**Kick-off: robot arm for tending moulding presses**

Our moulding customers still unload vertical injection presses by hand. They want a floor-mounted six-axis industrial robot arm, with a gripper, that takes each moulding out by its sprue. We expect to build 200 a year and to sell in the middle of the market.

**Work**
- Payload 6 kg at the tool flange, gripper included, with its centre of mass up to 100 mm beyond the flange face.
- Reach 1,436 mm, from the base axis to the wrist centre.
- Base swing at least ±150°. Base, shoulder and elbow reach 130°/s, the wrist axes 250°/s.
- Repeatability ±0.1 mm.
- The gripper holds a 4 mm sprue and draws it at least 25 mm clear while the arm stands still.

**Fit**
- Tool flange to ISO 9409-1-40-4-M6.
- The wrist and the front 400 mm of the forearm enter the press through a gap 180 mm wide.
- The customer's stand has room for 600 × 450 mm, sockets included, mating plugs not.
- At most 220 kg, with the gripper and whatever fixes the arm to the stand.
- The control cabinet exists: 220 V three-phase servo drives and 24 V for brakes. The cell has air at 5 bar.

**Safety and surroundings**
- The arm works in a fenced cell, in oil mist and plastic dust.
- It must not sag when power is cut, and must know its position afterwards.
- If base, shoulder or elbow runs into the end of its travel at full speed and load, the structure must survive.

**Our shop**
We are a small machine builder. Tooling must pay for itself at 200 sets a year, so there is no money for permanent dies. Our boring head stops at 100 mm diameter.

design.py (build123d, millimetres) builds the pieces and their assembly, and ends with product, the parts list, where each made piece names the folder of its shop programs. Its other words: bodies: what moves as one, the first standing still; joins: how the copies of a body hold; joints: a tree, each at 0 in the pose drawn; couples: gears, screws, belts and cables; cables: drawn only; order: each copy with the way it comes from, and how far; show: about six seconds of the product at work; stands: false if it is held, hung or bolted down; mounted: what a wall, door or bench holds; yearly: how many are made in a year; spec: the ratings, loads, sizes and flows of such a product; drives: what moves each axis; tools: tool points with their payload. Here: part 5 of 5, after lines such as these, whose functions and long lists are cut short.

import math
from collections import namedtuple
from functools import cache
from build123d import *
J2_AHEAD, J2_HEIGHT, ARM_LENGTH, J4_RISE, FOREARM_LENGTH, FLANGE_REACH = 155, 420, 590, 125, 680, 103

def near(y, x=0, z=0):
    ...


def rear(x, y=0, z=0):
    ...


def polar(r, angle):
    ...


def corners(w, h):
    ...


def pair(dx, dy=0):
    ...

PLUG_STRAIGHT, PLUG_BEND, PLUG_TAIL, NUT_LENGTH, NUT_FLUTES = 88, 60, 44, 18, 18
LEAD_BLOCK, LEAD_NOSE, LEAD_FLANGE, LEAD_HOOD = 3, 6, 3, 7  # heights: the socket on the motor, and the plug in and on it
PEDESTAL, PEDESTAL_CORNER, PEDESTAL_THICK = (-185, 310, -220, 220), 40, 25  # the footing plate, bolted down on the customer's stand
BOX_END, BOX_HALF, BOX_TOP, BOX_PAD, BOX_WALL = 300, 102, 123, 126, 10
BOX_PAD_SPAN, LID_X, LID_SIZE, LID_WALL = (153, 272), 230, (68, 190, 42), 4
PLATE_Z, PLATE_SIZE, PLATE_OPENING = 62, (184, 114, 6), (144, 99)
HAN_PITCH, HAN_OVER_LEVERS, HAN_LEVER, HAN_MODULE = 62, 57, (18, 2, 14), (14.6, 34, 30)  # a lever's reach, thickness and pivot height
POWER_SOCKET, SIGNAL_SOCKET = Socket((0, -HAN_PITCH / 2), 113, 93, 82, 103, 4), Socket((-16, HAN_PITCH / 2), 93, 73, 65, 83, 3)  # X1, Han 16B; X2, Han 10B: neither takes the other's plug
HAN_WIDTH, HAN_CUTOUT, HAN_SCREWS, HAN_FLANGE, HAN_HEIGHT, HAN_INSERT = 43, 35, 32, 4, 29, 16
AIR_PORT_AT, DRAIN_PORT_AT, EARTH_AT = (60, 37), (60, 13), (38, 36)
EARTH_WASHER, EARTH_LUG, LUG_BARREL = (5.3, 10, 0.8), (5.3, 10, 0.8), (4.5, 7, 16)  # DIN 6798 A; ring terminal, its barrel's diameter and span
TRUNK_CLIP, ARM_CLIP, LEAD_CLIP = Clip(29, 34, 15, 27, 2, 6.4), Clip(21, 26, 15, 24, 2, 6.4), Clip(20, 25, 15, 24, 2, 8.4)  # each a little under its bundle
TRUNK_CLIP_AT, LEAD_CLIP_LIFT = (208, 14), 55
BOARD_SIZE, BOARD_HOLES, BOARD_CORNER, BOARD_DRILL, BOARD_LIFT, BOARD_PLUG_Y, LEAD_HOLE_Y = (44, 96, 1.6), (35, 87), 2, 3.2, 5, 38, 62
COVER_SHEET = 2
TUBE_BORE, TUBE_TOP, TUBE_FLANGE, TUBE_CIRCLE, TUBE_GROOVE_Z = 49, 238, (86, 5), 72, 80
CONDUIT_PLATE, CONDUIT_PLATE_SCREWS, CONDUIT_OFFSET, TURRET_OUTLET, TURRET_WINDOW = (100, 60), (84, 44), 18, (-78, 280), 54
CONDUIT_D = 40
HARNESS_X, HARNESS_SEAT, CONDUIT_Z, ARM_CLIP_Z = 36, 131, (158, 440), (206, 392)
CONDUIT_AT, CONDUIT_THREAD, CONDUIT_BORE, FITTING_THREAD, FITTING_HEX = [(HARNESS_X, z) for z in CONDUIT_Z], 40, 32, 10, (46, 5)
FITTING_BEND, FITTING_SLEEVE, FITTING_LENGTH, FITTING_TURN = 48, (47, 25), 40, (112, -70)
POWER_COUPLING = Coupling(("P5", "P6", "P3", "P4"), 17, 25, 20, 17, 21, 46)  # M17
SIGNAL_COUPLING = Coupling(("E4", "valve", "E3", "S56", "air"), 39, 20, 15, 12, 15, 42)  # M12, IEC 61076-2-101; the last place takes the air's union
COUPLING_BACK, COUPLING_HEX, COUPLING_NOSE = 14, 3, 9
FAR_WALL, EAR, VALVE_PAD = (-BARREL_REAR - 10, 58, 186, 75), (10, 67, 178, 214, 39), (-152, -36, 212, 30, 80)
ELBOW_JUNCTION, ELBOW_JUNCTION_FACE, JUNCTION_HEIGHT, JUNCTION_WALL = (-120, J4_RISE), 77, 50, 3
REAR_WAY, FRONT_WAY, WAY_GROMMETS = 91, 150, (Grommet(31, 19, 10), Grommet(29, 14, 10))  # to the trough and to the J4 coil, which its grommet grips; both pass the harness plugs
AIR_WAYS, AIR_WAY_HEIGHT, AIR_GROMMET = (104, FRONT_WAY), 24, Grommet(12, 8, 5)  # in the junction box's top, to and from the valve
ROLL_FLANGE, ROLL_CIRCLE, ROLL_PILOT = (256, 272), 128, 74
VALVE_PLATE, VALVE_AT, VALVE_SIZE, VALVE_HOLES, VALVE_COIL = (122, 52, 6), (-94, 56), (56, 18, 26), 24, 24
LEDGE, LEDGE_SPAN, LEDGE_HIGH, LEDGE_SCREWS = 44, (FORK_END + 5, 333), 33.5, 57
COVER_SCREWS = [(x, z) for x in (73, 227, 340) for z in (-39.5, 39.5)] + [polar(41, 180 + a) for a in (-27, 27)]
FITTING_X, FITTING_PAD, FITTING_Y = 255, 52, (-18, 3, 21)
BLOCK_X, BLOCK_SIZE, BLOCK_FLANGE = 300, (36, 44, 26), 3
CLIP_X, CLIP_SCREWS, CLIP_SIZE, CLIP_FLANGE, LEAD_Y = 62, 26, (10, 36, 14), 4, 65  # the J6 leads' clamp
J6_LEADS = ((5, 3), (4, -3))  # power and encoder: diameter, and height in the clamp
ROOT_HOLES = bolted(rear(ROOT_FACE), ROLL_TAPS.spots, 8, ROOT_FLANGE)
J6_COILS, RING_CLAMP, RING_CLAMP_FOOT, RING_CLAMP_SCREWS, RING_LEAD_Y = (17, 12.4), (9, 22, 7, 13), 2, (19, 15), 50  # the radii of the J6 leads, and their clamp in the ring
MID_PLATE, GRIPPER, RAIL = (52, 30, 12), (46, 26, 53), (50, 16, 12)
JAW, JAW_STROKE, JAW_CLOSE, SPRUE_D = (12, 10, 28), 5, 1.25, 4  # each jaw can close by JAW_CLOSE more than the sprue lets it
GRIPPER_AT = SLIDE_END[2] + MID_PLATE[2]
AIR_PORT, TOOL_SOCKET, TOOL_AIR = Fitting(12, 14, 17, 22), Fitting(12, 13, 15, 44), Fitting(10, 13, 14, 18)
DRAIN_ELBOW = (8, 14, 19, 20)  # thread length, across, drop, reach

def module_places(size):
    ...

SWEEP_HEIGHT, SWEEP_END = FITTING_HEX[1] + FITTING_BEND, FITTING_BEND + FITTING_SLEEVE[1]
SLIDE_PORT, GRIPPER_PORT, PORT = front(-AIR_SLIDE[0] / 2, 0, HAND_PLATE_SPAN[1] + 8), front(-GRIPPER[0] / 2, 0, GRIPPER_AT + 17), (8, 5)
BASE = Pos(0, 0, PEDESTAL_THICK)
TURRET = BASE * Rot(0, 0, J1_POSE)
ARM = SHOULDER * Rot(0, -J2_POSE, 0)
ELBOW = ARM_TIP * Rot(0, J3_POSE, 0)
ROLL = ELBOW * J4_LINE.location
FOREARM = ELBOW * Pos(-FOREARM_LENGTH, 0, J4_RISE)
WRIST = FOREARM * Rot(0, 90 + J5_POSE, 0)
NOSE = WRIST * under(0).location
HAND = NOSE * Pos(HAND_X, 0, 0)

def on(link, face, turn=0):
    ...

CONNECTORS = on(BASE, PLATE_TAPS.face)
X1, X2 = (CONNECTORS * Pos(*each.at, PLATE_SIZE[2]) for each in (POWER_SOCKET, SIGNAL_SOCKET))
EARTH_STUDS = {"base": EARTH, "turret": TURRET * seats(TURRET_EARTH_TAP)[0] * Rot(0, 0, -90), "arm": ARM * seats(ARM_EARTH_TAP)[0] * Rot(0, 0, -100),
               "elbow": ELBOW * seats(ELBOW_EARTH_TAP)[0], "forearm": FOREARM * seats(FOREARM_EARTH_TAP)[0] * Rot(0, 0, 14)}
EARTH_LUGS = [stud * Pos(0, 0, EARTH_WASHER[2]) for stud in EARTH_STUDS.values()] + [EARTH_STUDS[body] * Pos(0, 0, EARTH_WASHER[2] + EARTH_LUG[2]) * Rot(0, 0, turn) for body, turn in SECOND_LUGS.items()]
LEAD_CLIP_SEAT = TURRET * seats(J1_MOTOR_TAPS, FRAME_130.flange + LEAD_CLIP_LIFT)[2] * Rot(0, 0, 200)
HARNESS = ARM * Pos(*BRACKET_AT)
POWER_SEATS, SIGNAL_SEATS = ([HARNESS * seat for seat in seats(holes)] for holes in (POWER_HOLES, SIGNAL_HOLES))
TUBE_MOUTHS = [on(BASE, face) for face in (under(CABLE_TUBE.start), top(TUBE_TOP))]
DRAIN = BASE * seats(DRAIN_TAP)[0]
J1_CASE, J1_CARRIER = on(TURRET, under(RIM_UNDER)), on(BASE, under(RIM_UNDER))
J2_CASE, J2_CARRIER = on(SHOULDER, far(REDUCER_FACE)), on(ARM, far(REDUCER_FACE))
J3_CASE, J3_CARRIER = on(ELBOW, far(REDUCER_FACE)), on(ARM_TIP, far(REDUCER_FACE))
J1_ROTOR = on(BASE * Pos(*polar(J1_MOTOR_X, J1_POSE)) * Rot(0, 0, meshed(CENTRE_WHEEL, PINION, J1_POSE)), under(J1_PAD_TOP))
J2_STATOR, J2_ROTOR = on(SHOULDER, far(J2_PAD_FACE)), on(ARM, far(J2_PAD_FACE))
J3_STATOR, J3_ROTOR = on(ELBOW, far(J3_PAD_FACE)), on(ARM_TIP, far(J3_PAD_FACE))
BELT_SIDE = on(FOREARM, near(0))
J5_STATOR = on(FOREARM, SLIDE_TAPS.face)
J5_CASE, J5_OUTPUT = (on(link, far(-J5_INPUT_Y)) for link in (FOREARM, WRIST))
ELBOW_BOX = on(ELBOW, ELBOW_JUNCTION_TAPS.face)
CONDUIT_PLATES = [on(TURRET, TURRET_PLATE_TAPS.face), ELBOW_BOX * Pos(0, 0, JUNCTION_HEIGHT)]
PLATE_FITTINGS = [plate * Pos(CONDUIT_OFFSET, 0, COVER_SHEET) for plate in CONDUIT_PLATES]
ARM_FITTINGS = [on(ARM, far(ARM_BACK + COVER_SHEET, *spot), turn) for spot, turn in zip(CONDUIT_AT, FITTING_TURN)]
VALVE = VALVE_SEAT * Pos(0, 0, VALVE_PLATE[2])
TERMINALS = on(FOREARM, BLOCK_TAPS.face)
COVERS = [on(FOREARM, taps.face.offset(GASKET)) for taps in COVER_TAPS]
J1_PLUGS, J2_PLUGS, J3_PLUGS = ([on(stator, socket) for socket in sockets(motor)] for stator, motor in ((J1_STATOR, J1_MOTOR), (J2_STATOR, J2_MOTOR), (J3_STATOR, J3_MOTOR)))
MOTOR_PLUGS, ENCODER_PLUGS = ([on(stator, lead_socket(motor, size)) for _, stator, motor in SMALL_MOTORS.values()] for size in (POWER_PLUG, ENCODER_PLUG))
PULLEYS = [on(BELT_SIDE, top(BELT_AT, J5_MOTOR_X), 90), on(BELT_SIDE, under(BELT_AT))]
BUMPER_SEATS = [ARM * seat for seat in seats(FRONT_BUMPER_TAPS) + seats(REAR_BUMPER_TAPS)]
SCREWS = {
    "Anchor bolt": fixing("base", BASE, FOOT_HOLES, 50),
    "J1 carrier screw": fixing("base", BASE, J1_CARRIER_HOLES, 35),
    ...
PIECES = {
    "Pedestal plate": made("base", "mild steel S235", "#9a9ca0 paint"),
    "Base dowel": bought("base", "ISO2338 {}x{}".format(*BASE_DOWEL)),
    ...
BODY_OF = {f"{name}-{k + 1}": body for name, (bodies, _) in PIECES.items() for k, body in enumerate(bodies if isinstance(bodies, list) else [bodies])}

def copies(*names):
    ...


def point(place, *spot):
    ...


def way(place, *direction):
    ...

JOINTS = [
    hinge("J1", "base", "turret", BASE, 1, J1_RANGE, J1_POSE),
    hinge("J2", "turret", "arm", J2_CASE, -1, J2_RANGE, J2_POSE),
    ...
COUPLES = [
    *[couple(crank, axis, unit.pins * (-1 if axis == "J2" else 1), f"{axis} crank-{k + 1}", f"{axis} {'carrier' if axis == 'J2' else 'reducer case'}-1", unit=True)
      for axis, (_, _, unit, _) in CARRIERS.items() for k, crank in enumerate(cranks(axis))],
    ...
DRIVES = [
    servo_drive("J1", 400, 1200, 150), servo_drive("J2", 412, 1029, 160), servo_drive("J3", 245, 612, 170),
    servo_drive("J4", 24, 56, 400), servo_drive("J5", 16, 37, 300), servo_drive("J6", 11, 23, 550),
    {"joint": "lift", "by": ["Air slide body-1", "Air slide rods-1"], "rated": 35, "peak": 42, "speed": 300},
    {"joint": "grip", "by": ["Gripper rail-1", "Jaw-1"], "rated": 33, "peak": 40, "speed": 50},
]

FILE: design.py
# ================================================================ order of assembly
def put(names, place, travel, *direction):
    """It comes from the place's +z, or from the direction given."""
    return {"put": [names] if names[0] == "@" else copies(*[names] if isinstance(names, str) else names), "from": way(place, *direction), "travel": travel}


def screw_in(*names):
    return [put(name, SCREWS[name].places[0], SCREWS[name].length + 2) for name in names]


def group(name, first, *steps):
    return {"group": name, "steps": [{"put": copies(*[first] if isinstance(first, str) else first)}, *steps]}


def motor_parts(axis):
    return [f"{axis} {part}" for part in ("stator", "rotor", "brake", "encoder")]


def cycloid_parts(axis):
    return [f"{axis} {part}" for part in ("reducer case", "carrier", "main bearing", "crank")]


def wave_parts(axis):
    return [f"{axis} {part}" for part in ("circular spline", "crossed roller", "flexspline", "wave generator")]


def rings(where):
    return [f"{where} bearing outer ring", f"{where} bearing inner ring"]


def earthed(body):
    return [put(copy, EARTH_STUDS[body], 10) for copy in copies("Earth lock washer", "Earth lug") if BODY_OF[copy] == body] + screw_in(f"{body.title()} earth screw")


def stretched(*names):
    return {"put": copies(*names), "in_place": "opened"}


BACK = (0, 0, -1)
ORDER = [
    group("J1 reducer", cycloid_parts("J1") + rings("Lower"), stretched("J1 O-ring"), put(["Drain O-ring", "Carrier dowel-1"], J1_CARRIER, 12)),
    group("centre gear", "Centre gear", put(rings("Upper"), J1_CASE, 12, *BACK)),  # the gear stands on the anvil, and the ram bears on the inner ring
    group("turret", "Turret", put("Tube seal", J1_CASE, 100), put("@centre gear", J1_CASE, 90), put("@J1 reducer", J1_CASE, 40),
          put(["Plug washer-1", "Plug washer-2"], BASE, 10), *screw_in("J1 case screw", "J1 grease plug", "J2 grease plug"), put("J1 grease nipple", BASE, 10)),
    group("tube", "Cable tube", stretched("Tube O-ring"), put("Tube bush-1", TUBE_MOUTHS[0], 15)),
    group("connector plate", "Connector plate", put(["Power socket", "Signal socket", "Air port", "Drain port"], CONNECTORS, 20), *screw_in("Socket screw"),
          *[put(copy, CONNECTORS, HAN_MODULE[2], *BACK) for copy in copies("Power module", "Signal module")], *earthed("base")),
    group("J1 motor", motor_parts("J1"), put("Key-1", J1_ROTOR, 10, 1, 0, 0), put("Pinion", J1_ROTOR, 55), put("End washer", J1_ROTOR, 10), *screw_in("Pinion screw")),
    group("J2 motor", motor_parts("J2"), put("Key-2", J2_ROTOR, 10, 1, 0, 0), put("Input gear-1", J2_ROTOR, 55), put("Bonded seal-1", J2_ROTOR, 5), *screw_in("J2 gear screw")),
    group("J3 motor", motor_parts("J3"), put("Key-3", J3_ROTOR, 10, 1, 0, 0), put("Input gear-2", J3_ROTOR, 55), put("Bonded seal-2", J3_ROTOR, 5), *screw_in("J3 gear screw")),
    group("J2 reducer", cycloid_parts("J2"), stretched("J2 O-ring"), put(["Hub O-ring-1", "Carrier dowel-2"], J2_CASE, 12)),
    group("J3 reducer", cycloid_parts("J3"), stretched("J3 O-ring"), put(["Hub O-ring-2", "Carrier dowel-3"], J3_CASE, 12)),
    *[group(name, f"Entry plate-{k + 1}", put(f"Conduit elbow-{k + 1}", J2_CASE, 15), put(f"Lock nut-{k + 1}", J2_CASE, 12, *BACK)) for k, name in enumerate(("lower entry", "upper entry"))],
    group("bracket", "Harness bracket", put(["Harness socket", "Harness signal socket"], HARNESS, 20, *BACK), put(["Harness nut", *copies("Harness signal nut")[:-1]], HARNESS, 14)),
    *[group(name, f"Conduit plate-{k + 1}", put(f"Conduit fitting-{k + 1}", plate, 15), put(f"Lock nut-{k + 3}", plate, 12, *BACK)) for k, (name, plate) in enumerate(zip(("turret outlet", "box lid"), CONDUIT_PLATES))],
    group("J4 shaft", "J4 shaft", put("Output dowel-1", ROLL, 8, *BACK), put("Forearm dowel", ROLL, 20), put("Window trim", ROLL, 15, -1, 0, 0)),
    group("J4 drive", "J4 adapter", put(wave_parts("J4"), ROLL, 10), *screw_in("J4 case screw"), put("J4 motor O-ring", ROLL, 5, *BACK),
          put(motor_parts("J4"), ROLL, 40, *BACK), *screw_in("J4 motor screw", "J4 generator screw")),
    group("elbow", "Elbow housing", put("Input seal-2", J3_STATOR, 25, *BACK), put("@J3 reducer", J3_CASE, 50),
          put("Plug washer-3", ELBOW, 10, 1, 0, 0), *screw_in("J3 case screw", "J3 grease plug"),
          put("@J4 drive", ROLL, 240, *BACK), *screw_in("J4 adapter screw"), put(rings("J4"), ROLL, 30), put("J4 seal", ROLL, 15),
          put("@J4 shaft", ROLL, 110),  # with the wrist's lines wound tight on it, 76 across, and their ends drawn out through the front way
          *screw_in("J4 output screw"), put("Roll bush", ROLL, 20), put(["Trough grommet", "Coil grommet"], ELBOW_BOX, 14),
          *[{"put": [copy], "path": [way(MOTOR_PLUGS[0], 0, 0, LEAD_NOSE + 1), way(ELBOW, 110, 0, 0)]} for copy in ("Motor plug-1", "Encoder plug-1")], *screw_in("J4 plug screw")),
    group("J5 motor", "Slide plate", put(motor_parts("J5"), J5_STATOR, 30, *BACK), *screw_in("J5 motor screw"), put(["Motor plug-2", "Encoder plug-2"], MOTOR_PLUGS[1], 8), *screw_in("J5 plug screw"),
          put("Pulley key-1", PULLEYS[0], 5, 1, 0, 0), put("Belt pulley-1", J5_STATOR, 25), put("Set screw-1", PULLEYS[0], 14, 1, 0, 0)),
    group("J5 reducer", wave_parts("J5") + ["J5 input bearing", "J5 pilot bearing"],
          put("Pulley key-2", PULLEYS[1], 5, 1, 0, 0), put("Belt pulley-2", BELT_SIDE, 25), put("Set screw-2", PULLEYS[1], 14, 1, 0, 0)),
    group("J6 drive", "J6 adapter", put(wave_parts("J6"), NOSE, 10), *screw_in("J6 case screw"), put(motor_parts("J6"), NOSE, 35, *BACK), *screw_in("J6 motor screw", "J6 generator screw"),
          put("Nose O-ring", NOSE, 110, *BACK)),
    group("wrist body", "Wrist body", put("Output dowel-2", J5_CASE, 15, *BACK)),
    group("tool flange", "Tool flange", put("Output dowel-3", NOSE, 10, *BACK), put("Tool dowel", NOSE, 10)),
    group("forearm", "Forearm", put("@wrist body", FOREARM, 120, -1, 0, 0), put("@J5 reducer", BELT_SIDE, 30), *screw_in("J5 case screw", "J5 output screw"),
          put("@J6 drive", NOSE, 105), *screw_in("Nose screw"), put(["Motor plug-3", "Encoder plug-3"], MOTOR_PLUGS[2], 45), *screw_in("J6 plug screw"),
          put("Hollow ring", J5_CASE, 25), *screw_in("Ring screw"), put(rings("J5"), J5_CASE, 20), put("Snap ring", J5_CASE, 10), put("Ring clamp", J5_CASE, 25), *screw_in("Ring clamp screw"),
          put("@tool flange", NOSE, 10), *screw_in("J6 output screw"),
          put("@J5 motor", BELT_SIDE, 105), put("Slide washer", BELT_SIDE, 12), *screw_in("Slide screw"), put("Tension block", BELT_SIDE, 15), *screw_in("Tension block screw"),
          {"put": copies("Belt"), "in_place": "wound"},
          *screw_in("Tension screw"), put(["Terminal block", "Cable clamp"], TERMINALS, 45), *screw_in("Terminal block screw", "Clamp screw"),
          *earthed("forearm"), put(["Tool socket", "Tool air fitting"], FOREARM, 18)),
    group("gripper", ["Gripper body", "Gripper rail", "Jaw", "Jaw pinion"], put("Finger", HAND, 15, 0, 1, 0), *screw_in("Rear finger screw", "Front finger screw")),
    group("hand", "Hand plate", put(["Air slide body", "Air slide rods"], HAND, 10), *screw_in("Air slide screw"), put("Mid plate", HAND, 10), *screw_in("Mid plate screw"),
          put("@gripper", HAND, 10), put("Gripper screw", HAND, 24, *BACK)),
    {"put": copies("Pedestal plate")}, put(["Base dowel", "Base diamond pin"], BASE, 15), put("Base", BASE, 15),
    # The buffers and the slide go in by the connector opening, through the gap in the cradle's lip.
    *[{"put": [f"J1 buffer-{k + 1}"], "path": [way(BASE, 0, shift, 0), way(BASE, 60, 0, 0), way(BASE, 0, 0, -10), way(BASE, 110, 0, 0)]} for k, shift in enumerate((-58, 53))],
    {"put": copies("Stop slide"), "path": [way(BASE, 60, 0, 0), way(BASE, 0, 0, -15), way(BASE, 110, 0, 0)]}, put("Stop pin", BASE, 65),
    put("@turret", BASE, 80), *screw_in("J1 carrier screw"), put("@tube", BASE, 250, *BACK), *screw_in("Tube screw"), put("Tube bush-2", BASE, 15), put("Drain elbow", DRAIN, 12),
    {"put": copies("Trunk clip"), "path": [way(BASE, 20, 0, 0), way(BASE, 0, 0, 15), way(BASE, 100, 0, 0)]},
    {"put": copies("Clip screw"), "path": [way(BASE, 0, 0, 25), way(BASE, 110, 0, 0)]}, put("Lead grommet", BASE, 15),
    put("Bottom cover", BASE, 12, *BACK), *screw_in("Bottom cover screw"), put("@connector plate", CONNECTORS, 20), *screw_in("Connector plate screw"),
    put("Board spacer", BASE, 10), put("Battery board", BASE, 10), *screw_in("Board screw"), put("Box lid", BASE, 50), *screw_in("Lid screw", "Anchor bolt"),
    put("J1 motor O-ring", BASE, 10), put("@J1 motor", BASE, 75), put("Clip spacer", BASE, 80), put("Lead clip", BASE, 10), *screw_in("J1 motor screw", "Lead clip screw"),
    put("Input seal-1", J2_STATOR, 25, *BACK), put("@J2 reducer", J2_CASE, 50), *screw_in("J2 case screw"), *earthed("turret"), put("@turret outlet", CONDUIT_PLATES[0], 12), *screw_in("Conduit plate screw"),
    put("Lower arm", J2_CASE, 60), *screw_in("J2 output screw"), put("@J2 motor", J2_STATOR, 115, *BACK), *screw_in("J2 motor screw"),
    *[put([f"Bumper plate-{k + 1}", f"Bumper-{k + 1}"], seat, 15) for k, seat in enumerate(BUMPER_SEATS)],
    put("@elbow", J3_CASE, 60, *BACK), *screw_in("J3 output screw"), put("Hub grease nipple", J2_CASE, 15), put("@J3 motor", J3_STATOR, 115, *BACK), *screw_in("J3 motor screw"),
    *earthed("elbow"), put("Junction box", ELBOW_BOX, 12), put("Air grommet", ELBOW, 8), put("@box lid", ELBOW_BOX, 12), *screw_in("Elbow box screw"),
    put("Valve plate", VALVE, 10), *screw_in("Valve plate screw"), put(["Valve", "Valve coil"], VALVE, 10), *screw_in("Valve screw"),
    put("@forearm", ROLL, 15),
    *[{"put": [copy], "path": [way(seat, 0, 0, SCREWS["Forearm screw"].length + 0.5), way(seat, x, y, 0)]} for copy, seat, (x, y) in zip(copies("Forearm screw"), SCREWS["Forearm screw"].places, ROOT_HOLES.spots)],
    *earthed("arm"), put("@bracket", J2_CASE, 55), *screw_in("Harness screw"),
    *[{"put": [copy], "path": [way(HARNESS, 0, 0, COUPLING_NOSE), way(HARNESS, 0, 55, 0)]} for copy in copies("Harness plug", "Harness signal plug")],
    put("Air union", HARNESS, 16), put(copies("Harness signal nut")[-1], HARNESS, 12, *BACK),
    put("Arm clip", J2_CASE, 55), *screw_in("Arm clip screw"), put("@lower entry", J2_CASE, 15), put("@upper entry", J2_CASE, 15), put("Arm cover", J2_CASE, 15), *screw_in("Arm cover screw"),
    *[step for k, place in enumerate(COVERS) for step in (put(f"Cover gasket-{k + 1}", place, 20), put(f"Side cover-{k + 1}", place, 20),
                                                          put(copies("Side cover screw")[k * len(COVER_SCREWS):(k + 1) * len(COVER_SCREWS)], place, 14))],
    put(["Elbow plug-1", "Straight plug-1"], J1_PLUGS[0], 12), put(["Elbow plug-2", "Elbow power plug"], J2_PLUGS[0], 12), put(["Straight plug-2", "Straight encoder plug"], J3_PLUGS[0], 12),
    put("@hand", NOSE, 10), *screw_in("Hand screw"), put("Moulding", NOSE, 35),
]

# The thin bearings take a light press only, and shoulders shut them in. Dowels and lip seals are oversize by their standards, but drawn nominal
JOINS = [
    *[[f"{where} bearing {side} ring-1", seat, "press"] for where, side, seat in (
        ("Upper", "inner", "Centre gear-1"),
        ("J4", "outer", "Elbow housing-1"), ("J4", "inner", "J4 shaft-1"), ("J5", "outer", "Forearm-1"), ("J5", "inner", "Hollow ring-1"))],
    ["Tube seal-1", "Turret-1", "press"], ["Input seal-1", "Turret-1", "press"], ["Input seal-2", "Elbow housing-1", "press"], ["J4 seal-1", "Elbow housing-1", "press"],
    ["Snap ring-1", "Hollow ring-1", "snap"], ["Window trim-1", "J4 shaft-1", "glue"],
    *[[bumper, plate, "glue"] for bumper, plate in zip(copies("Bumper"), copies("Bumper plate"))],  # bonded by their maker
    *[[copy, "Base-1", "rests"] for copy in copies("J1 buffer", "Stop slide", "Stop pin")],  # free to trail in their cradle
    *[[copy, seat, "press"] for name, hosts in (
        ("Lead grommet", ["Base-1"]), ("Tube bush", 2 * ["Cable tube-1"]), ("Trough grommet", ["Elbow housing-1"]), ("Coil grommet", ["Elbow housing-1"]),
        ("Air grommet", 2 * ["Junction box-1"]), ("Roll bush", ["J4 shaft-1"]),
        ("Base dowel", ["Pedestal plate-1"]), ("Base diamond pin", ["Pedestal plate-1"]), ("Carrier dowel", copies("J1 carrier", "J2 carrier", "J3 carrier")),
        ("Output dowel", copies("J4 shaft", "Wrist body", "Tool flange")), ("Forearm dowel", ["J4 shaft-1"]), ("Tool dowel", ["Tool flange-1"])) for copy, seat in zip(copies(name), hosts)],
]

# ================================================================ cables and air lines
FRAME_OF = {"base": BASE, "turret": TURRET, "arm": ARM, "elbow": ELBOW, "forearm": FOREARM, "wrist": WRIST, "flange": HAND, "slide": HAND}


def via(body, *spots, place=None):
    """Corners (x, y, z) or (x, y, z, radius) that move with a body."""
    return [(body, ((place or FRAME_OF[body]) * Pos(*spot[:3])).position, spot[3:]) for spot in spots]


def out_of(body, place, start, lead):
    """A lead that leaves a plug or fitting along its axis."""
    return via(body, (0, 0, start), (0, 0, start + lead), place=place)


def loom(place, lanes, *runs, lay=0):
    """The corners of each line of a bundle that follows the runs. It starts along the place's z, and the lanes lie in its x and y; they turn by the lay from each corner to the next."""
    middle = [corner for run in runs for corner in run]
    legs = [(b[1] - a[1]).normalized() for a, b in zip(middle, middle[1:])]
    lines = {name: [] for name in lanes}
    for name, lane in lanes.items():
        offset = Vector(way(place, *lane, 0))
        for (body, spot, _), before, after in zip(middle, legs[:1] + legs, legs + legs[-1:]):
            mitre = offset - before * offset.dot(after) / (1 + before.dot(after))
            lines[name].append((body, spot + mitre, ()))
            offset = (mitre - after * mitre.dot(after)).rotate(Axis((0, 0, 0), after), lay)
    return lines


def jog(first, second):
    """Two runs, joined by an S bend along the way in which the second starts."""
    (body, start, _), (next_body, end, _) = first[-1], second[0]
    along = (second[1][1] - end).normalized()
    lead = along * (end - start).length ** 2 / (4 * (end - start).dot(along))
    return first + [(body, start + lead, ()), (next_body, end - lead, ())] + second


def rounded(*runs, bend=1000):
    """Straight from corner to corner, each corner rounded as widely as its neighbours and the bend allow: (body, place, direction), ..."""
    bodies, spots, radii = zip(*(corner for run in runs for corner in run))
    legs = [b - a for a, b in zip(spots, spots[1:])]
    turns = [0] + [math.tan(math.radians(a.get_angle(b)) / 2) + 1e-9 for a, b in zip(legs, legs[1:])] + [0]
    through = [(bodies[0], spots[0], legs[0])]
    for k in range(1, len(legs)):
        reach = turns[k] * min(legs[k - 1].length / (turns[k - 1] + turns[k]), legs[k].length / (turns[k] + turns[k + 1]), bend, *radii[k])
        through += [(bodies[k], spots[k] - legs[k - 1].normalized() * reach, legs[k - 1]), (bodies[k], spots[k] + legs[k].normalized() * reach, legs[k])]
    through.append((bodies[-1], spots[-1], legs[-1]))
    apart = through[:1] + [b for a, b in zip(through, through[1:]) if (b[1] - a[1]).length > 1.5]
    apart[-1] = through[-1]
    return apart


def cable(d, *runs, finish="black rubber", bend=1000):
    return {"d": d, "finish": finish, "through": [[body, [round(v, 2) for v in spot], [round(v, 4) for v in leg.normalized()]] for body, spot, leg in rounded(*runs, bend=bend)]}


def cable_tie(d, run, k, share=0, finish="black plastic"):
    """Round a bundle d across, at the k-th station of its run, or a share of the way through the bend that starts there."""
    (body, spot, leg), (_, end, _) = rounded(run)[k:k + 2]
    if share:
        arc = Edge.make_tangent_arc(spot, leg, end)
        spot, leg = arc @ share, arc % share
    r = (d + TIE_D) / 2
    return cable(TIE_D, via(body, (r, 0, 0), *[(x, y, 0) for x, y in corners(2 * r, 2 * r)], (r, 0, 0), place=Plane(spot, z_dir=leg).location), finish=finish)


AIR_TUBE, EARTH_WIRE, GREY_LEAD, TIE_D = "#1f5fb0 plastic", "#8fae2a plastic", "#8b8d90 rubber", 1.8

# The lines of the harness, of thin-walled ETFE cores: 2.0 across for 1.5 mm2, 1.35 for 0.5 mm2, 1.05 for a brake, 0.9 for a signal. Bare bundle and finished size:
#   P1, P2, P3: 4 x 1.5 mm2 and a brake pair, 5.4 and 10;  PW, for J4 to J6: 14 x 0.5 mm2 and three brake pairs, 6.7 and 10;  S, signals of J3 to J6, valve and sensor: 32 cores, 6.0 and 10
#   E1, E2, E3, E4: 8 cores, 3.1 and 6 or 4;  P4: 4 x 0.5 mm2 and a brake pair, 3.7 and 5;  P5, P6: with a second earth core, 4.1 and 5;  P56, both in one sleeve: 5.5 and 7;  S56: 17 cores, 4.4 and 7
# Across J1, J4 and J5 the cores lie loose in greased braided sleeves. They are rated for 360 degrees of twist a metre, and bend on ten times their own diameter or more.
LINE_D = {"P1": 10, "P2": 10, "P3": 10, "PW": 10, "S": 10, "E1": 6, "E2": 6, "E3": 6, "P4": 5, "P5": 5, "P6": 5, "E4": 4, "P56": 7, "S56": 7, "valve": 5, "air": 6, "grip": 4, "lift": 4, "earth": 4}
SOCKET_BACK, PORT_BACK = BOX_END + PLATE_SIZE[2] - HAN_INSERT, BOX_END + PLATE_SIZE[2] - AIR_PORT.inside
BLOCK_FRONT, BLOCK_REAR = (BLOCK_X + x for x, _ in pair(BLOCK_SIZE[0]))


def line(name, *runs):
    return cable(LINE_D[name], *runs, finish={"air": AIR_TUBE, "earth": EARTH_WIRE}.get(name, "black rubber"))


def lug_end(body, lug, lead=13):
    return out_of(body, on(lug, rear(0, 0, LUG_BARREL[0] / 2)), LUG_BARREL[2], lead)


def tail_of(place):
    return place * rear(0, 0, PLUG_BEND).location


def loop_of(seat, clip):
    """The middle of a cable clip's loop; the lines run along its y."""
    return seat * Pos(clip.reach, 0, clip.outside / 2 + 0.1)


# Base and turret. From the trunk clip the lines lie in a slack loop round the room under the deck, which winds and unwinds as J1 turns.
# To their next hold on the turret they are free over 830 mm or more, which share J1's twist: 205 degrees a metre
TRUNK_Y, TRUNK_Z, TRUNK_LOW, TRUNK_BEND, RISER = TRUNK_CLIP_AT[1] - TRUNK_CLIP.reach, BOX_WALL + TRUNK_CLIP.outside / 2, 24, 44, (200, TUBE_TOP + 2)
SLACK_LOOP = [(152, -17, 31), (97, -50, 36), (10, -110, 36), (-80, -97, 36), (-120, -7, 41), (-82, 65, 27)]
TRUNK = loom(on(BASE, rear(0)), {"P1": (-8.5, -5.8), "S": (-0.5, 10.3), "E1": (-11.7, 2.4), "E2": (-8.4, 8.3), "P3": (2, -10.1), "PW": (9.8, -3), "P2": (-0.5, 0.2), "air": (7.1, 4.6), "earth": (9.9, 8.8)},
             via("base", (TRUNK_CLIP_AT[0] + 8, TRUNK_Y, TRUNK_Z), (TRUNK_CLIP_AT[0] - 24, TRUNK_Y, TRUNK_Z), *SLACK_LOOP, *[(2, -1, TRUNK_LOW + z) for z in (0, TRUNK_BEND)]), lay=-13)
FEEDS = {name: via("base", (0, level, 0), place=socket * module)  # each line ends in a module of its own
         for socket, size, level, names in ((X1, POWER_SOCKET, 0, ("P1", "P2", "P3", "PW")), (X2, SIGNAL_SOCKET, -8, ("E1", "E2", "S"))) for name, module in zip(names, module_places(size))}
FEEDS["air"] = via("base", (PORT_BACK, AIR_PORT_AT[0], PLATE_Z + AIR_PORT_AT[1]))
LEAD_LOOP = loop_of(LEAD_CLIP_SEAT, LEAD_CLIP)
MOTOR_LEADS = loom(TURRET, {"P1": (-3.7, -3.9), "P2": (0.7, 5.3), "E1": (4.2, -5.3), "E2": (6.8, 0.2)},
                   via("turret", *[(-1, -10, z) for z in (*RISER, LEAD_LOOP.position.Z - PEDESTAL_THICK)]), via("turret", (0, -8, 0), (0, 7, 0), place=LEAD_LOOP))
ARM_LANES = {"P3": (-5.4, -2.9), "PW": (-0.7, 6.1), "S": (4.8, -3.8), "air": (7.1, 4)}
TO_CONDUIT = loom(TURRET, ARM_LANES, via("turret", *[(1, 9.5, z) for z in (*RISER, TURRET_OUTLET[1])]), via("turret", (0, 0, -45), (0, 0, -20), (0, 0, FITTING_LENGTH), place=PLATE_FITTINGS[0]))
PLUG_ENDS = {"P1": out_of("turret", J1_PLUGS[0], PLUG_STRAIGHT, 51) + via("turret", (56, -243, 248), (-9, -177, 230), (10, -100, 254), (36, -111, 317)),
             "E1": out_of("turret", tail_of(J1_PLUGS[1]), PLUG_TAIL, 39) + via("turret", (36, -220, 244), (-9, -139, 246), (30, -77, 312)),
             "P2": out_of("turret", tail_of(J2_PLUGS[0]), PLUG_TAIL, 86) + via("turret", (12, -118, 278), (41, -104, 323)),
             "E2": out_of("turret", tail_of(J2_PLUGS[1]), PLUG_TAIL, 82) + via("turret", (31, -112, 279), (38, -85, 316))}

# Lower arm: the conduits, and between them clip, couplings and clip. The lines fill a third of a conduit's bore, and bend in it on 80 mm, eight of their diameters.
# Each conduit turns in its straight fitting, so that J2 and J3 only bend it
ARM_LEVEL = HARNESS_SEAT + ARM_CLIP.outside / 2
CLIP_LANES = {"P5": (-2.9, -8), "P6": (-8.1, -1.8), "P3": (-0.6, -0.8), "P4": (5.5, -6.2), "E4": (-8.5, 2.7), "valve": (-4.9, 5.4), "E3": (0, 8), "S56": (5.7, 4.9), "air": (7.9, -1.2), "earth": (1.8, -8.7)}
FITTING_TAILS = [on(place, rear(0, 0, SWEEP_HEIGHT)) for place in ARM_FITTINGS]
LOWER_CONDUIT = (out_of("turret", PLATE_FITTINGS[0], FITTING_LENGTH, 62) + via("turret", (-165, 235, 200)) + via("arm", (-165, 235, -62))
                 + out_of("arm", FITTING_TAILS[0], SWEEP_END, 45)[::-1])
UPPER_CONDUIT = out_of("arm", FITTING_TAILS[1], SWEEP_END, 140) + via("elbow", (110, 410, 150)) + out_of("elbow", PLATE_FITTINGS[1], FITTING_LENGTH, 180)[::-1]


def along_the_arm(end):
    """From the bracket's side of a clip through an elbow into its conduit"""
    clip, inward = ARM_CLIP_Z[end], (1 - 2 * end) * ARM_CLIP.width / 2
    return loom(ARM, CLIP_LANES, via("arm", (HARNESS_X, ARM_LEVEL, clip + inward), (HARNESS_X, ARM_LEVEL, CONDUIT_Z[end])),
                via("arm", (0, 0, FITTING_HEX[1]), (0, 0, SWEEP_HEIGHT), (SWEEP_END, 0, SWEEP_HEIGHT), place=ARM_FITTINGS[end]))


BELOW_BRACKET, ABOVE_BRACKET = along_the_arm(0), along_the_arm(1)
COUPLINGS = {name: (seat, AIR_PORT.outside if name == "air" else COUPLING_HEX + 1 + size.length)
             for size, row in ((POWER_COUPLING, POWER_SEATS), (SIGNAL_COUPLING, SIGNAL_SEATS)) for name, seat in zip(size.lines, row)}

# Elbow: from the lid of the junction box, one bundle goes to the trough and one to the J4 coil.
BOX_LID = ELBOW_JUNCTION_FACE + JUNCTION_HEIGHT + COVER_SHEET
BOX_MOUTH, BOX_TOP_Z, AIR_Y = BOX_LID + FITTING_LENGTH, J4_RISE + CONDUIT_PLATE[1] / 2, ELBOW_JUNCTION_FACE + AIR_WAY_HEIGHT
TROUGH = loom(on(ELBOW, near(0)), {"P3": (-3.4, 0), "E3": (1.9, 5.6), "valve": (-0.2, -6.4), "P4": (4.1, -3.5), "E4": (5.6, 1.9)},
              via("elbow", *[(x, y, J4_RISE) for x, y in ((-96, BOX_MOUTH), (-96, 112), (-REAR_WAY, 92), (-REAR_WAY, 76), (-REAR_WAY, 46), (30 - REAR_WAY, 46))]))
TROUGH_ENDS = {"P3": out_of("elbow", J3_PLUGS[0], PLUG_STRAIGHT, 48) + via("elbow", (175, -140, 66), (95, -110, 92), (25, 40, 146), (-42, 42, 146)),
               "E3": out_of("elbow", J3_PLUGS[1], PLUG_STRAIGHT, 42) + via("elbow", (178, -160, 52), (104, -128, 76), (38, 52, 141), (-42, 49, 153)),
               "valve": via("elbow", (-122, 51, 224), (-162, 51, 226), (-162, 14, 232), (-70, 10, 210), (55, 10, 162), (55, 46, 110), (-40, 46, 110)),
               "P4": out_of("elbow", MOTOR_PLUGS[0] * Pos(3, 0), LEAD_HOOD, 18),
               "E4": out_of("elbow", ENCODER_PLUGS[0] * Pos(-3, 0), LEAD_HOOD, 13)}
# J4's coil: 2.3 turns between two grips. It closes to a radius of 35 and opens to 55 at the ends of the range, in a room of 63, and its turns don't cross
COIL = [(*polar((41 + 0.1 * (k - 8) ** 2) / math.cos(math.pi / 8), 42 + 45 * k), FRONT_WAY + 2.7 * k) for k in range(16)]
WRIST_LINES = loom(on(ROLL, rear(0)), {"P56": (1, 3.6), "S56": (1, -3.6), "grip": (-4.4, 2.1), "lift": (-4.4, -2.1)}, via("elbow", (72, 0, FRONT_WAY), (50, 0, FRONT_WAY), *COIL[:8], place=ROLL),
                   via("forearm", *COIL[8:], (15, 37, 194), (-12, 56, 187), (-50, 31, 192), (-31, -4, 200), (0, -5, 215), (0, 0, 245), (0, 0, ROLL_FLANGE[1] + 10), place=ROLL))
VALVE_PORT_X, VALVE_PORT_Z = VALVE_AT[0] - VALVE_SIZE[0] / 2 - 10, VALVE_PAD[2] + VALVE_PLATE[2] + VALVE_SIZE[2] - 8


def valve_line(name, side, turn, k, *ends):
    """From the valve through the junction box and the coil to a fitting on the forearm."""
    x, y = -FRONT_WAY - 2.1 * side, VALVE_AT[1] - 4.5 * side
    return line(name, via("elbow", (VALVE_PORT_X, y, VALVE_PORT_Z), (turn, y, VALVE_PORT_Z), (x, AIR_Y, 215), (x, AIR_Y, BOX_TOP_Z - 8), (x, AIR_Y, J4_RISE + 4.4)), WRIST_LINES[name],
                via("forearm", *ends, (FITTING_X, FITTING_Y[k], 16), (FITTING_X, FITTING_Y[k], FITTING_PAD - TOOL_AIR.inside)))


def looped(lead, plug, rise, *tail):
    """A J6 lead. Between its clamps on the forearm and in the hollow ring it makes 2.6 turns, which take J5's swing: the outer one opens to a radius of 21.2, 0.8 clear of the bore"""
    (d, z), r = J6_LEADS[lead], J6_COILS[lead]
    helix = [(x, min(LEAD_Y - 0.65 * k, RING_LEAD_Y + 1.15 * (20 - k)), up) for k in range(21) for x, up in [polar(r / math.cos(math.pi / 8), 157.5 + 45 * k)]]
    return cable(d, via("forearm", (BLOCK_X, LEDGE + BLOCK_FLANGE, z), (BLOCK_X, LEAD_Y, z, 16), (CLIP_X - 14, LEAD_Y, z), (CLIP_X - 42, LEAD_Y, r + 4)), via("forearm", *helix[:10], place=WRIST),
                 via("wrist", *helix[10:], (r, RING_LEAD_Y, RING_CLAMP[2] / 2 + 1.5), *tail), out_of("wrist", plug, LEAD_HOOD, rise)[::-1])


# The tool's lines hang from the forearm to the hand. One slack turn in them, 240 mm, gives J6 its full turn each way
TOOL_RUN = (via("forearm", (172, 0, 134), (120, 0, 134), (40, 0, 124), (-58, 0, 74), (-51, 76, 63), (9, 76, 109), (-1, 0, 126), (-80, 0, 62))
            + via("flange", (-62, 0, 30), (-72, 0, 110)))
TOOL_LINES = loom(on(FOREARM, rear(0)), {"sensor": (-2.2, -1), "grip": (0.2, 2.9), "lift": (2.5, -0.6)}, TOOL_RUN)


def tool_line(d, name, y, height, body, *ends, finish="black rubber"):
    return cable(d, via("forearm", (FITTING_X, y, FITTING_PAD + height), (FITTING_X, y, 122), (210, y / 2, 134)), TOOL_LINES[name], via(body, *ends), finish=finish)


# Electrics. The cabinet, with its breaker, six servo drives, safety relay and stop buttons, is left out; it cuts the drives and drops the brakes. The arm works in a fenced cell.
#   220 V AC, 3 phases, from the six drives, socket X1: J1 6 A (peak 18), J2 9 A (27), J3 6 A (18) on nine 40 A contacts and 1.5 mm2, lines P1 to P3;
#       J4 1.6 A (4.8), J5 and J6 1.1 A (3.3) on nine 10 A contacts and 0.5 mm2, line PW, then P4, P5 and P6. Each motor has one plug for power and brake, and another for its encoder
#   overload: each drive trips on its motor's heating current, and the six thermal protectors lie in series on one pair of X2
#   24 V DC, 3.5 A, from the cabinet's fused brake outputs, twelve 10 A contacts of X1: J1 to J3 brakes 0.8 A each, J4 to J6 0.3 A each, in each motor's power line. X1 uses 30 of its 33 contacts
#   5 V DC, 0.6 A, from the drives, socket X2: six encoders, each with its supply and data pair, lines E1, E2 and S, then E3, E4 and S56; 3.6 V from the battery board keeps their count
#   24 V DC, 0.1 A, from the cabinet's fused user outputs, socket X2: two valve coils and the gripper's sensor. X2 uses 32 of its 42 contacts
#   earth: from X1 to the earth screws of base and turret; by the earth core of P3 to the arm's, and from there by a wire of its own to the elbow's;
#       by the earth cores of P5 and P6 to the forearm's; the wrist through two earth cores and the bare flange of its motor
#   way: unbroken from the sockets through the J1 tube to the J1 and J2 plugs, and through the lower conduit, where the sleeves PW and S end, to the couplings in the arm;
#       from there through the upper conduit to the J3 and J4 plugs, and round J4 to the terminal block. In a conduit its lines aren't drawn
#   fitting: both harnesses come finished and tested, and are drawn in one end at a time. From the turret the modules (37 across) go down the J1 tube (45), and the panel sockets (23) through the conduit (32);
#       from the elbow the plugs (21) go through its ways (31 and 29) and the conduit. The grommets are slit. Each conduit ends on an entry plate, so the arm's cover comes off free of the lines
CABLES = [
    *[line(name, jog(jog(FEEDS[name], TRUNK[name]), run), PLUG_ENDS[name][::-1]) for name, run in MOTOR_LEADS.items()],
    *[line(name, jog(jog(FEEDS[name], TRUNK[name]), run)) for name, run in TO_CONDUIT.items()],
    line("earth", via("base", (BOX_END + PLATE_SIZE[2], 35, 40), (276, 35, 40), (276, 6, 80)), lug_end("base", EARTH_LUGS[0])[::-1]),
    line("earth", lug_end("base", EARTH_LUGS[5]), via("base", (270, 38, 66), (246, 22, 40), (232, -3, 36)), jog(TRUNK["earth"], via("turret", (14, 12, RISER[0]), (14, 12, 298))), lug_end("turret", EARTH_LUGS[1])[::-1]),
    cable(3, via("base", (LID_X, BOARD_PLUG_Y, BOX_PAD + BOARD_LIFT + BOARD_SIZE[2]), (LID_X, BOARD_PLUG_Y, 156), (LID_X, LEAD_HOLE_Y, 156), (LID_X, LEAD_HOLE_Y, 100, 13), (260, -1, 103), (SOCKET_BACK, -1, 103)), finish="red plastic"),
    cable(8, out_of("base", on(DRAIN, rear(0, 0, DRAIN_ELBOW[2])), DRAIN_ELBOW[3], 30), via("base", (100, 46, 33), (190, 46, 34), *[(x, DRAIN_PORT_AT[0], PLATE_Z + DRAIN_PORT_AT[1]) for x in (250, PORT_BACK)]), finish="white plastic"),
    cable(CONDUIT_D, LOWER_CONDUIT), cable(CONDUIT_D, UPPER_CONDUIT),
    *[line(name, jog(via("arm", (0, 0, end), place=seat), lines[name])) for name, (seat, height) in COUPLINGS.items() for lines, end in ((BELOW_BRACKET, -COUPLING_BACK), (ABOVE_BRACKET, height))],
    line("earth", lug_end("arm", EARTH_LUGS[6]), via("arm", (0, -21, -56), (0, -7, -27), (0, -6.5, -COUPLING_BACK), place=COUPLINGS["P3"][0])),
    line("earth", lug_end("arm", EARTH_LUGS[2]), jog(via("arm", (-38, -4, -50), (-38, -4, 45), place=HARNESS), ABOVE_BRACKET["earth"])),
    *[line(name, run[:-1], TROUGH_ENDS[name][::-1]) for name, run in TROUGH.items()],
    line("earth", via("elbow", (-103, BOX_MOUTH, 113), (-103, 112, 113), (-103, 80, 106)), lug_end("elbow", EARTH_LUGS[3])[:1]),
    line("air", via("elbow", (-AIR_WAYS[0], BOX_MOUTH, 136), (-AIR_WAYS[0], AIR_Y, 136), (-AIR_WAYS[0], AIR_Y, BOX_TOP_Z), (-AIR_WAYS[0], AIR_Y, 175), (VALVE_AT[0], AIR_Y, 231), (VALVE_AT[0], 75, 231))),
    line("P56", via("elbow", (-112, BOX_MOUTH, 125), (-111, 108, 124), (-152, 102, 124)), WRIST_LINES["P56"], via("forearm", (380, 0, -8), (345, 26, -10), (BLOCK_REAR, 26, -10))),
    line("S56", via("elbow", (-109, BOX_MOUTH, 118), (-105, 105, 118), (-148, 91, 125)), WRIST_LINES["S56"], via("forearm", (380, 0, 7), (345, 26, 10), (BLOCK_REAR, 26, 10))),
    valve_line("grip", 1, -166, 1, (375, 8, -1), (338, 4, 2)), valve_line("lift", -1, -150, 2, (381, 11, 2), (333, 11, 5), (283, 10, 7)),
    line("earth", lug_end("forearm", EARTH_LUGS[4]), via("forearm", (120, 60, -16), (BLOCK_X, 60, -16), (BLOCK_X, LEDGE + BLOCK_FLANGE, -16))),
    *[cable(d, jog(via("forearm", (BLOCK_FRONT, y, -2)), out_of("forearm", plugs[1], LEAD_HOOD, 4)[::-1])) for (d, _), y, plugs in zip(J6_LEADS, (24, 34), (MOTOR_PLUGS, ENCODER_PLUGS))],
    looped(0, MOTOR_PLUGS[2] * Pos(6.5, 0), 7, (9, 46.5, 21.5), (-13.5, 46.5, 18.5), (-31, 50, -1.5), (-3.5, 48, -14)),
    looped(1, ENCODER_PLUGS[2] * Pos(4, 0), 5.5, (1.5, 51, 18.5), (-13.5, 55.5, 24), (-24.5, 49.5, -4.5), (2, 45, -2.5)),
    cable(4, via("forearm", (BLOCK_FRONT, 24, -12), (262, 24, -12), (FITTING_X, FITTING_Y[0], 0), (FITTING_X, FITTING_Y[0], FITTING_PAD - TOOL_SOCKET.inside)), finish=GREY_LEAD),
    tool_line(5, "sensor", FITTING_Y[0], TOOL_SOCKET.outside, "slide", (-92, 5, 205), (-55, 5, 238), (-GRIPPER[0] / 2, 5, GRIPPER_AT + 5), finish=GREY_LEAD),
    tool_line(4, "grip", FITTING_Y[1], TOOL_AIR.outside, "slide", (-90, 0, 190), (-62, 0, GRIPPER_PORT.origin.Z), (GRIPPER_PORT.origin.X - PORT[1], 0, GRIPPER_PORT.origin.Z)),
    tool_line(4, "lift", FITTING_Y[2], TOOL_AIR.outside, "flange", (-98, -16, 187), (-69, -7, 187), (-60, 0, SLIDE_PORT.origin.Z), (SLIDE_PORT.origin.X - PORT[1], 0, SLIDE_PORT.origin.Z)),
    *[cable_tie(10, TOOL_RUN, k) for k in (0, 3, 10)], cable_tie(CONDUIT_D, LOWER_CONDUIT, 2, 0.2, GREY_LEAD), cable_tie(LINE_D["P1"], PLUG_ENDS["P1"] + MOTOR_LEADS["P1"][:-3:-1], 4, 0.5),
]

product = {
    "name": "Six-axis industrial robot arm with sprue gripper",
    "yearly": 200,
    "pieces": {name: spec if "bought" in spec else dict(spec, folder=name.lower().replace(" ", "_")) for name, (_, spec) in PIECES.items()},
    "bodies": {body: [copy for copy in BODY_OF if BODY_OF[copy] == body] for body in BODY_OF.values()},
    "joins": JOINS,
    "joints": JOINTS,
    "couples": COUPLES,
    "drives": DRIVES,
    "tools": [{"on": "Tool flange-1", "at": point(NOSE, 0, 0, FLANGE_REACH), "payload_kg": 6}],
    "cables": CABLES,
    "order": ORDER,
    "show": [
        {"move": {"lift": 30}, "seconds": 0.4},
        {"move": {"J2": -40, "J3": -25, "J5": -15}, "seconds": 1.1},
        {"move": {"J1": 90, "J2": -25, "J3": 15, "J4": 90, "J5": 20, "J6": 90}, "seconds": 1.4},
        {"move": {"J2": 25, "J3": 5, "J4": 0, "J5": 20, "J6": 180, "lift": 0}, "seconds": 1.1},
        {"move": {"grip": JAW_STROKE - JAW_CLOSE}, "seconds": 0.3},
        {"move": {"J1": 0, "J2": -40, "J3": -25, "J5": -15, "J6": 0}, "seconds": 1.2},
        {"move": {"J2": 0, "J3": 0, "J5": 0, "grip": 0}, "seconds": 0.9},
    ],
    "stands": False,
    "mounted": copies("Pedestal plate"),
    "spec": {"grams": 204000, "volts": 220, "mates": [["Tool flange-1", "PCD 40"]]},
}
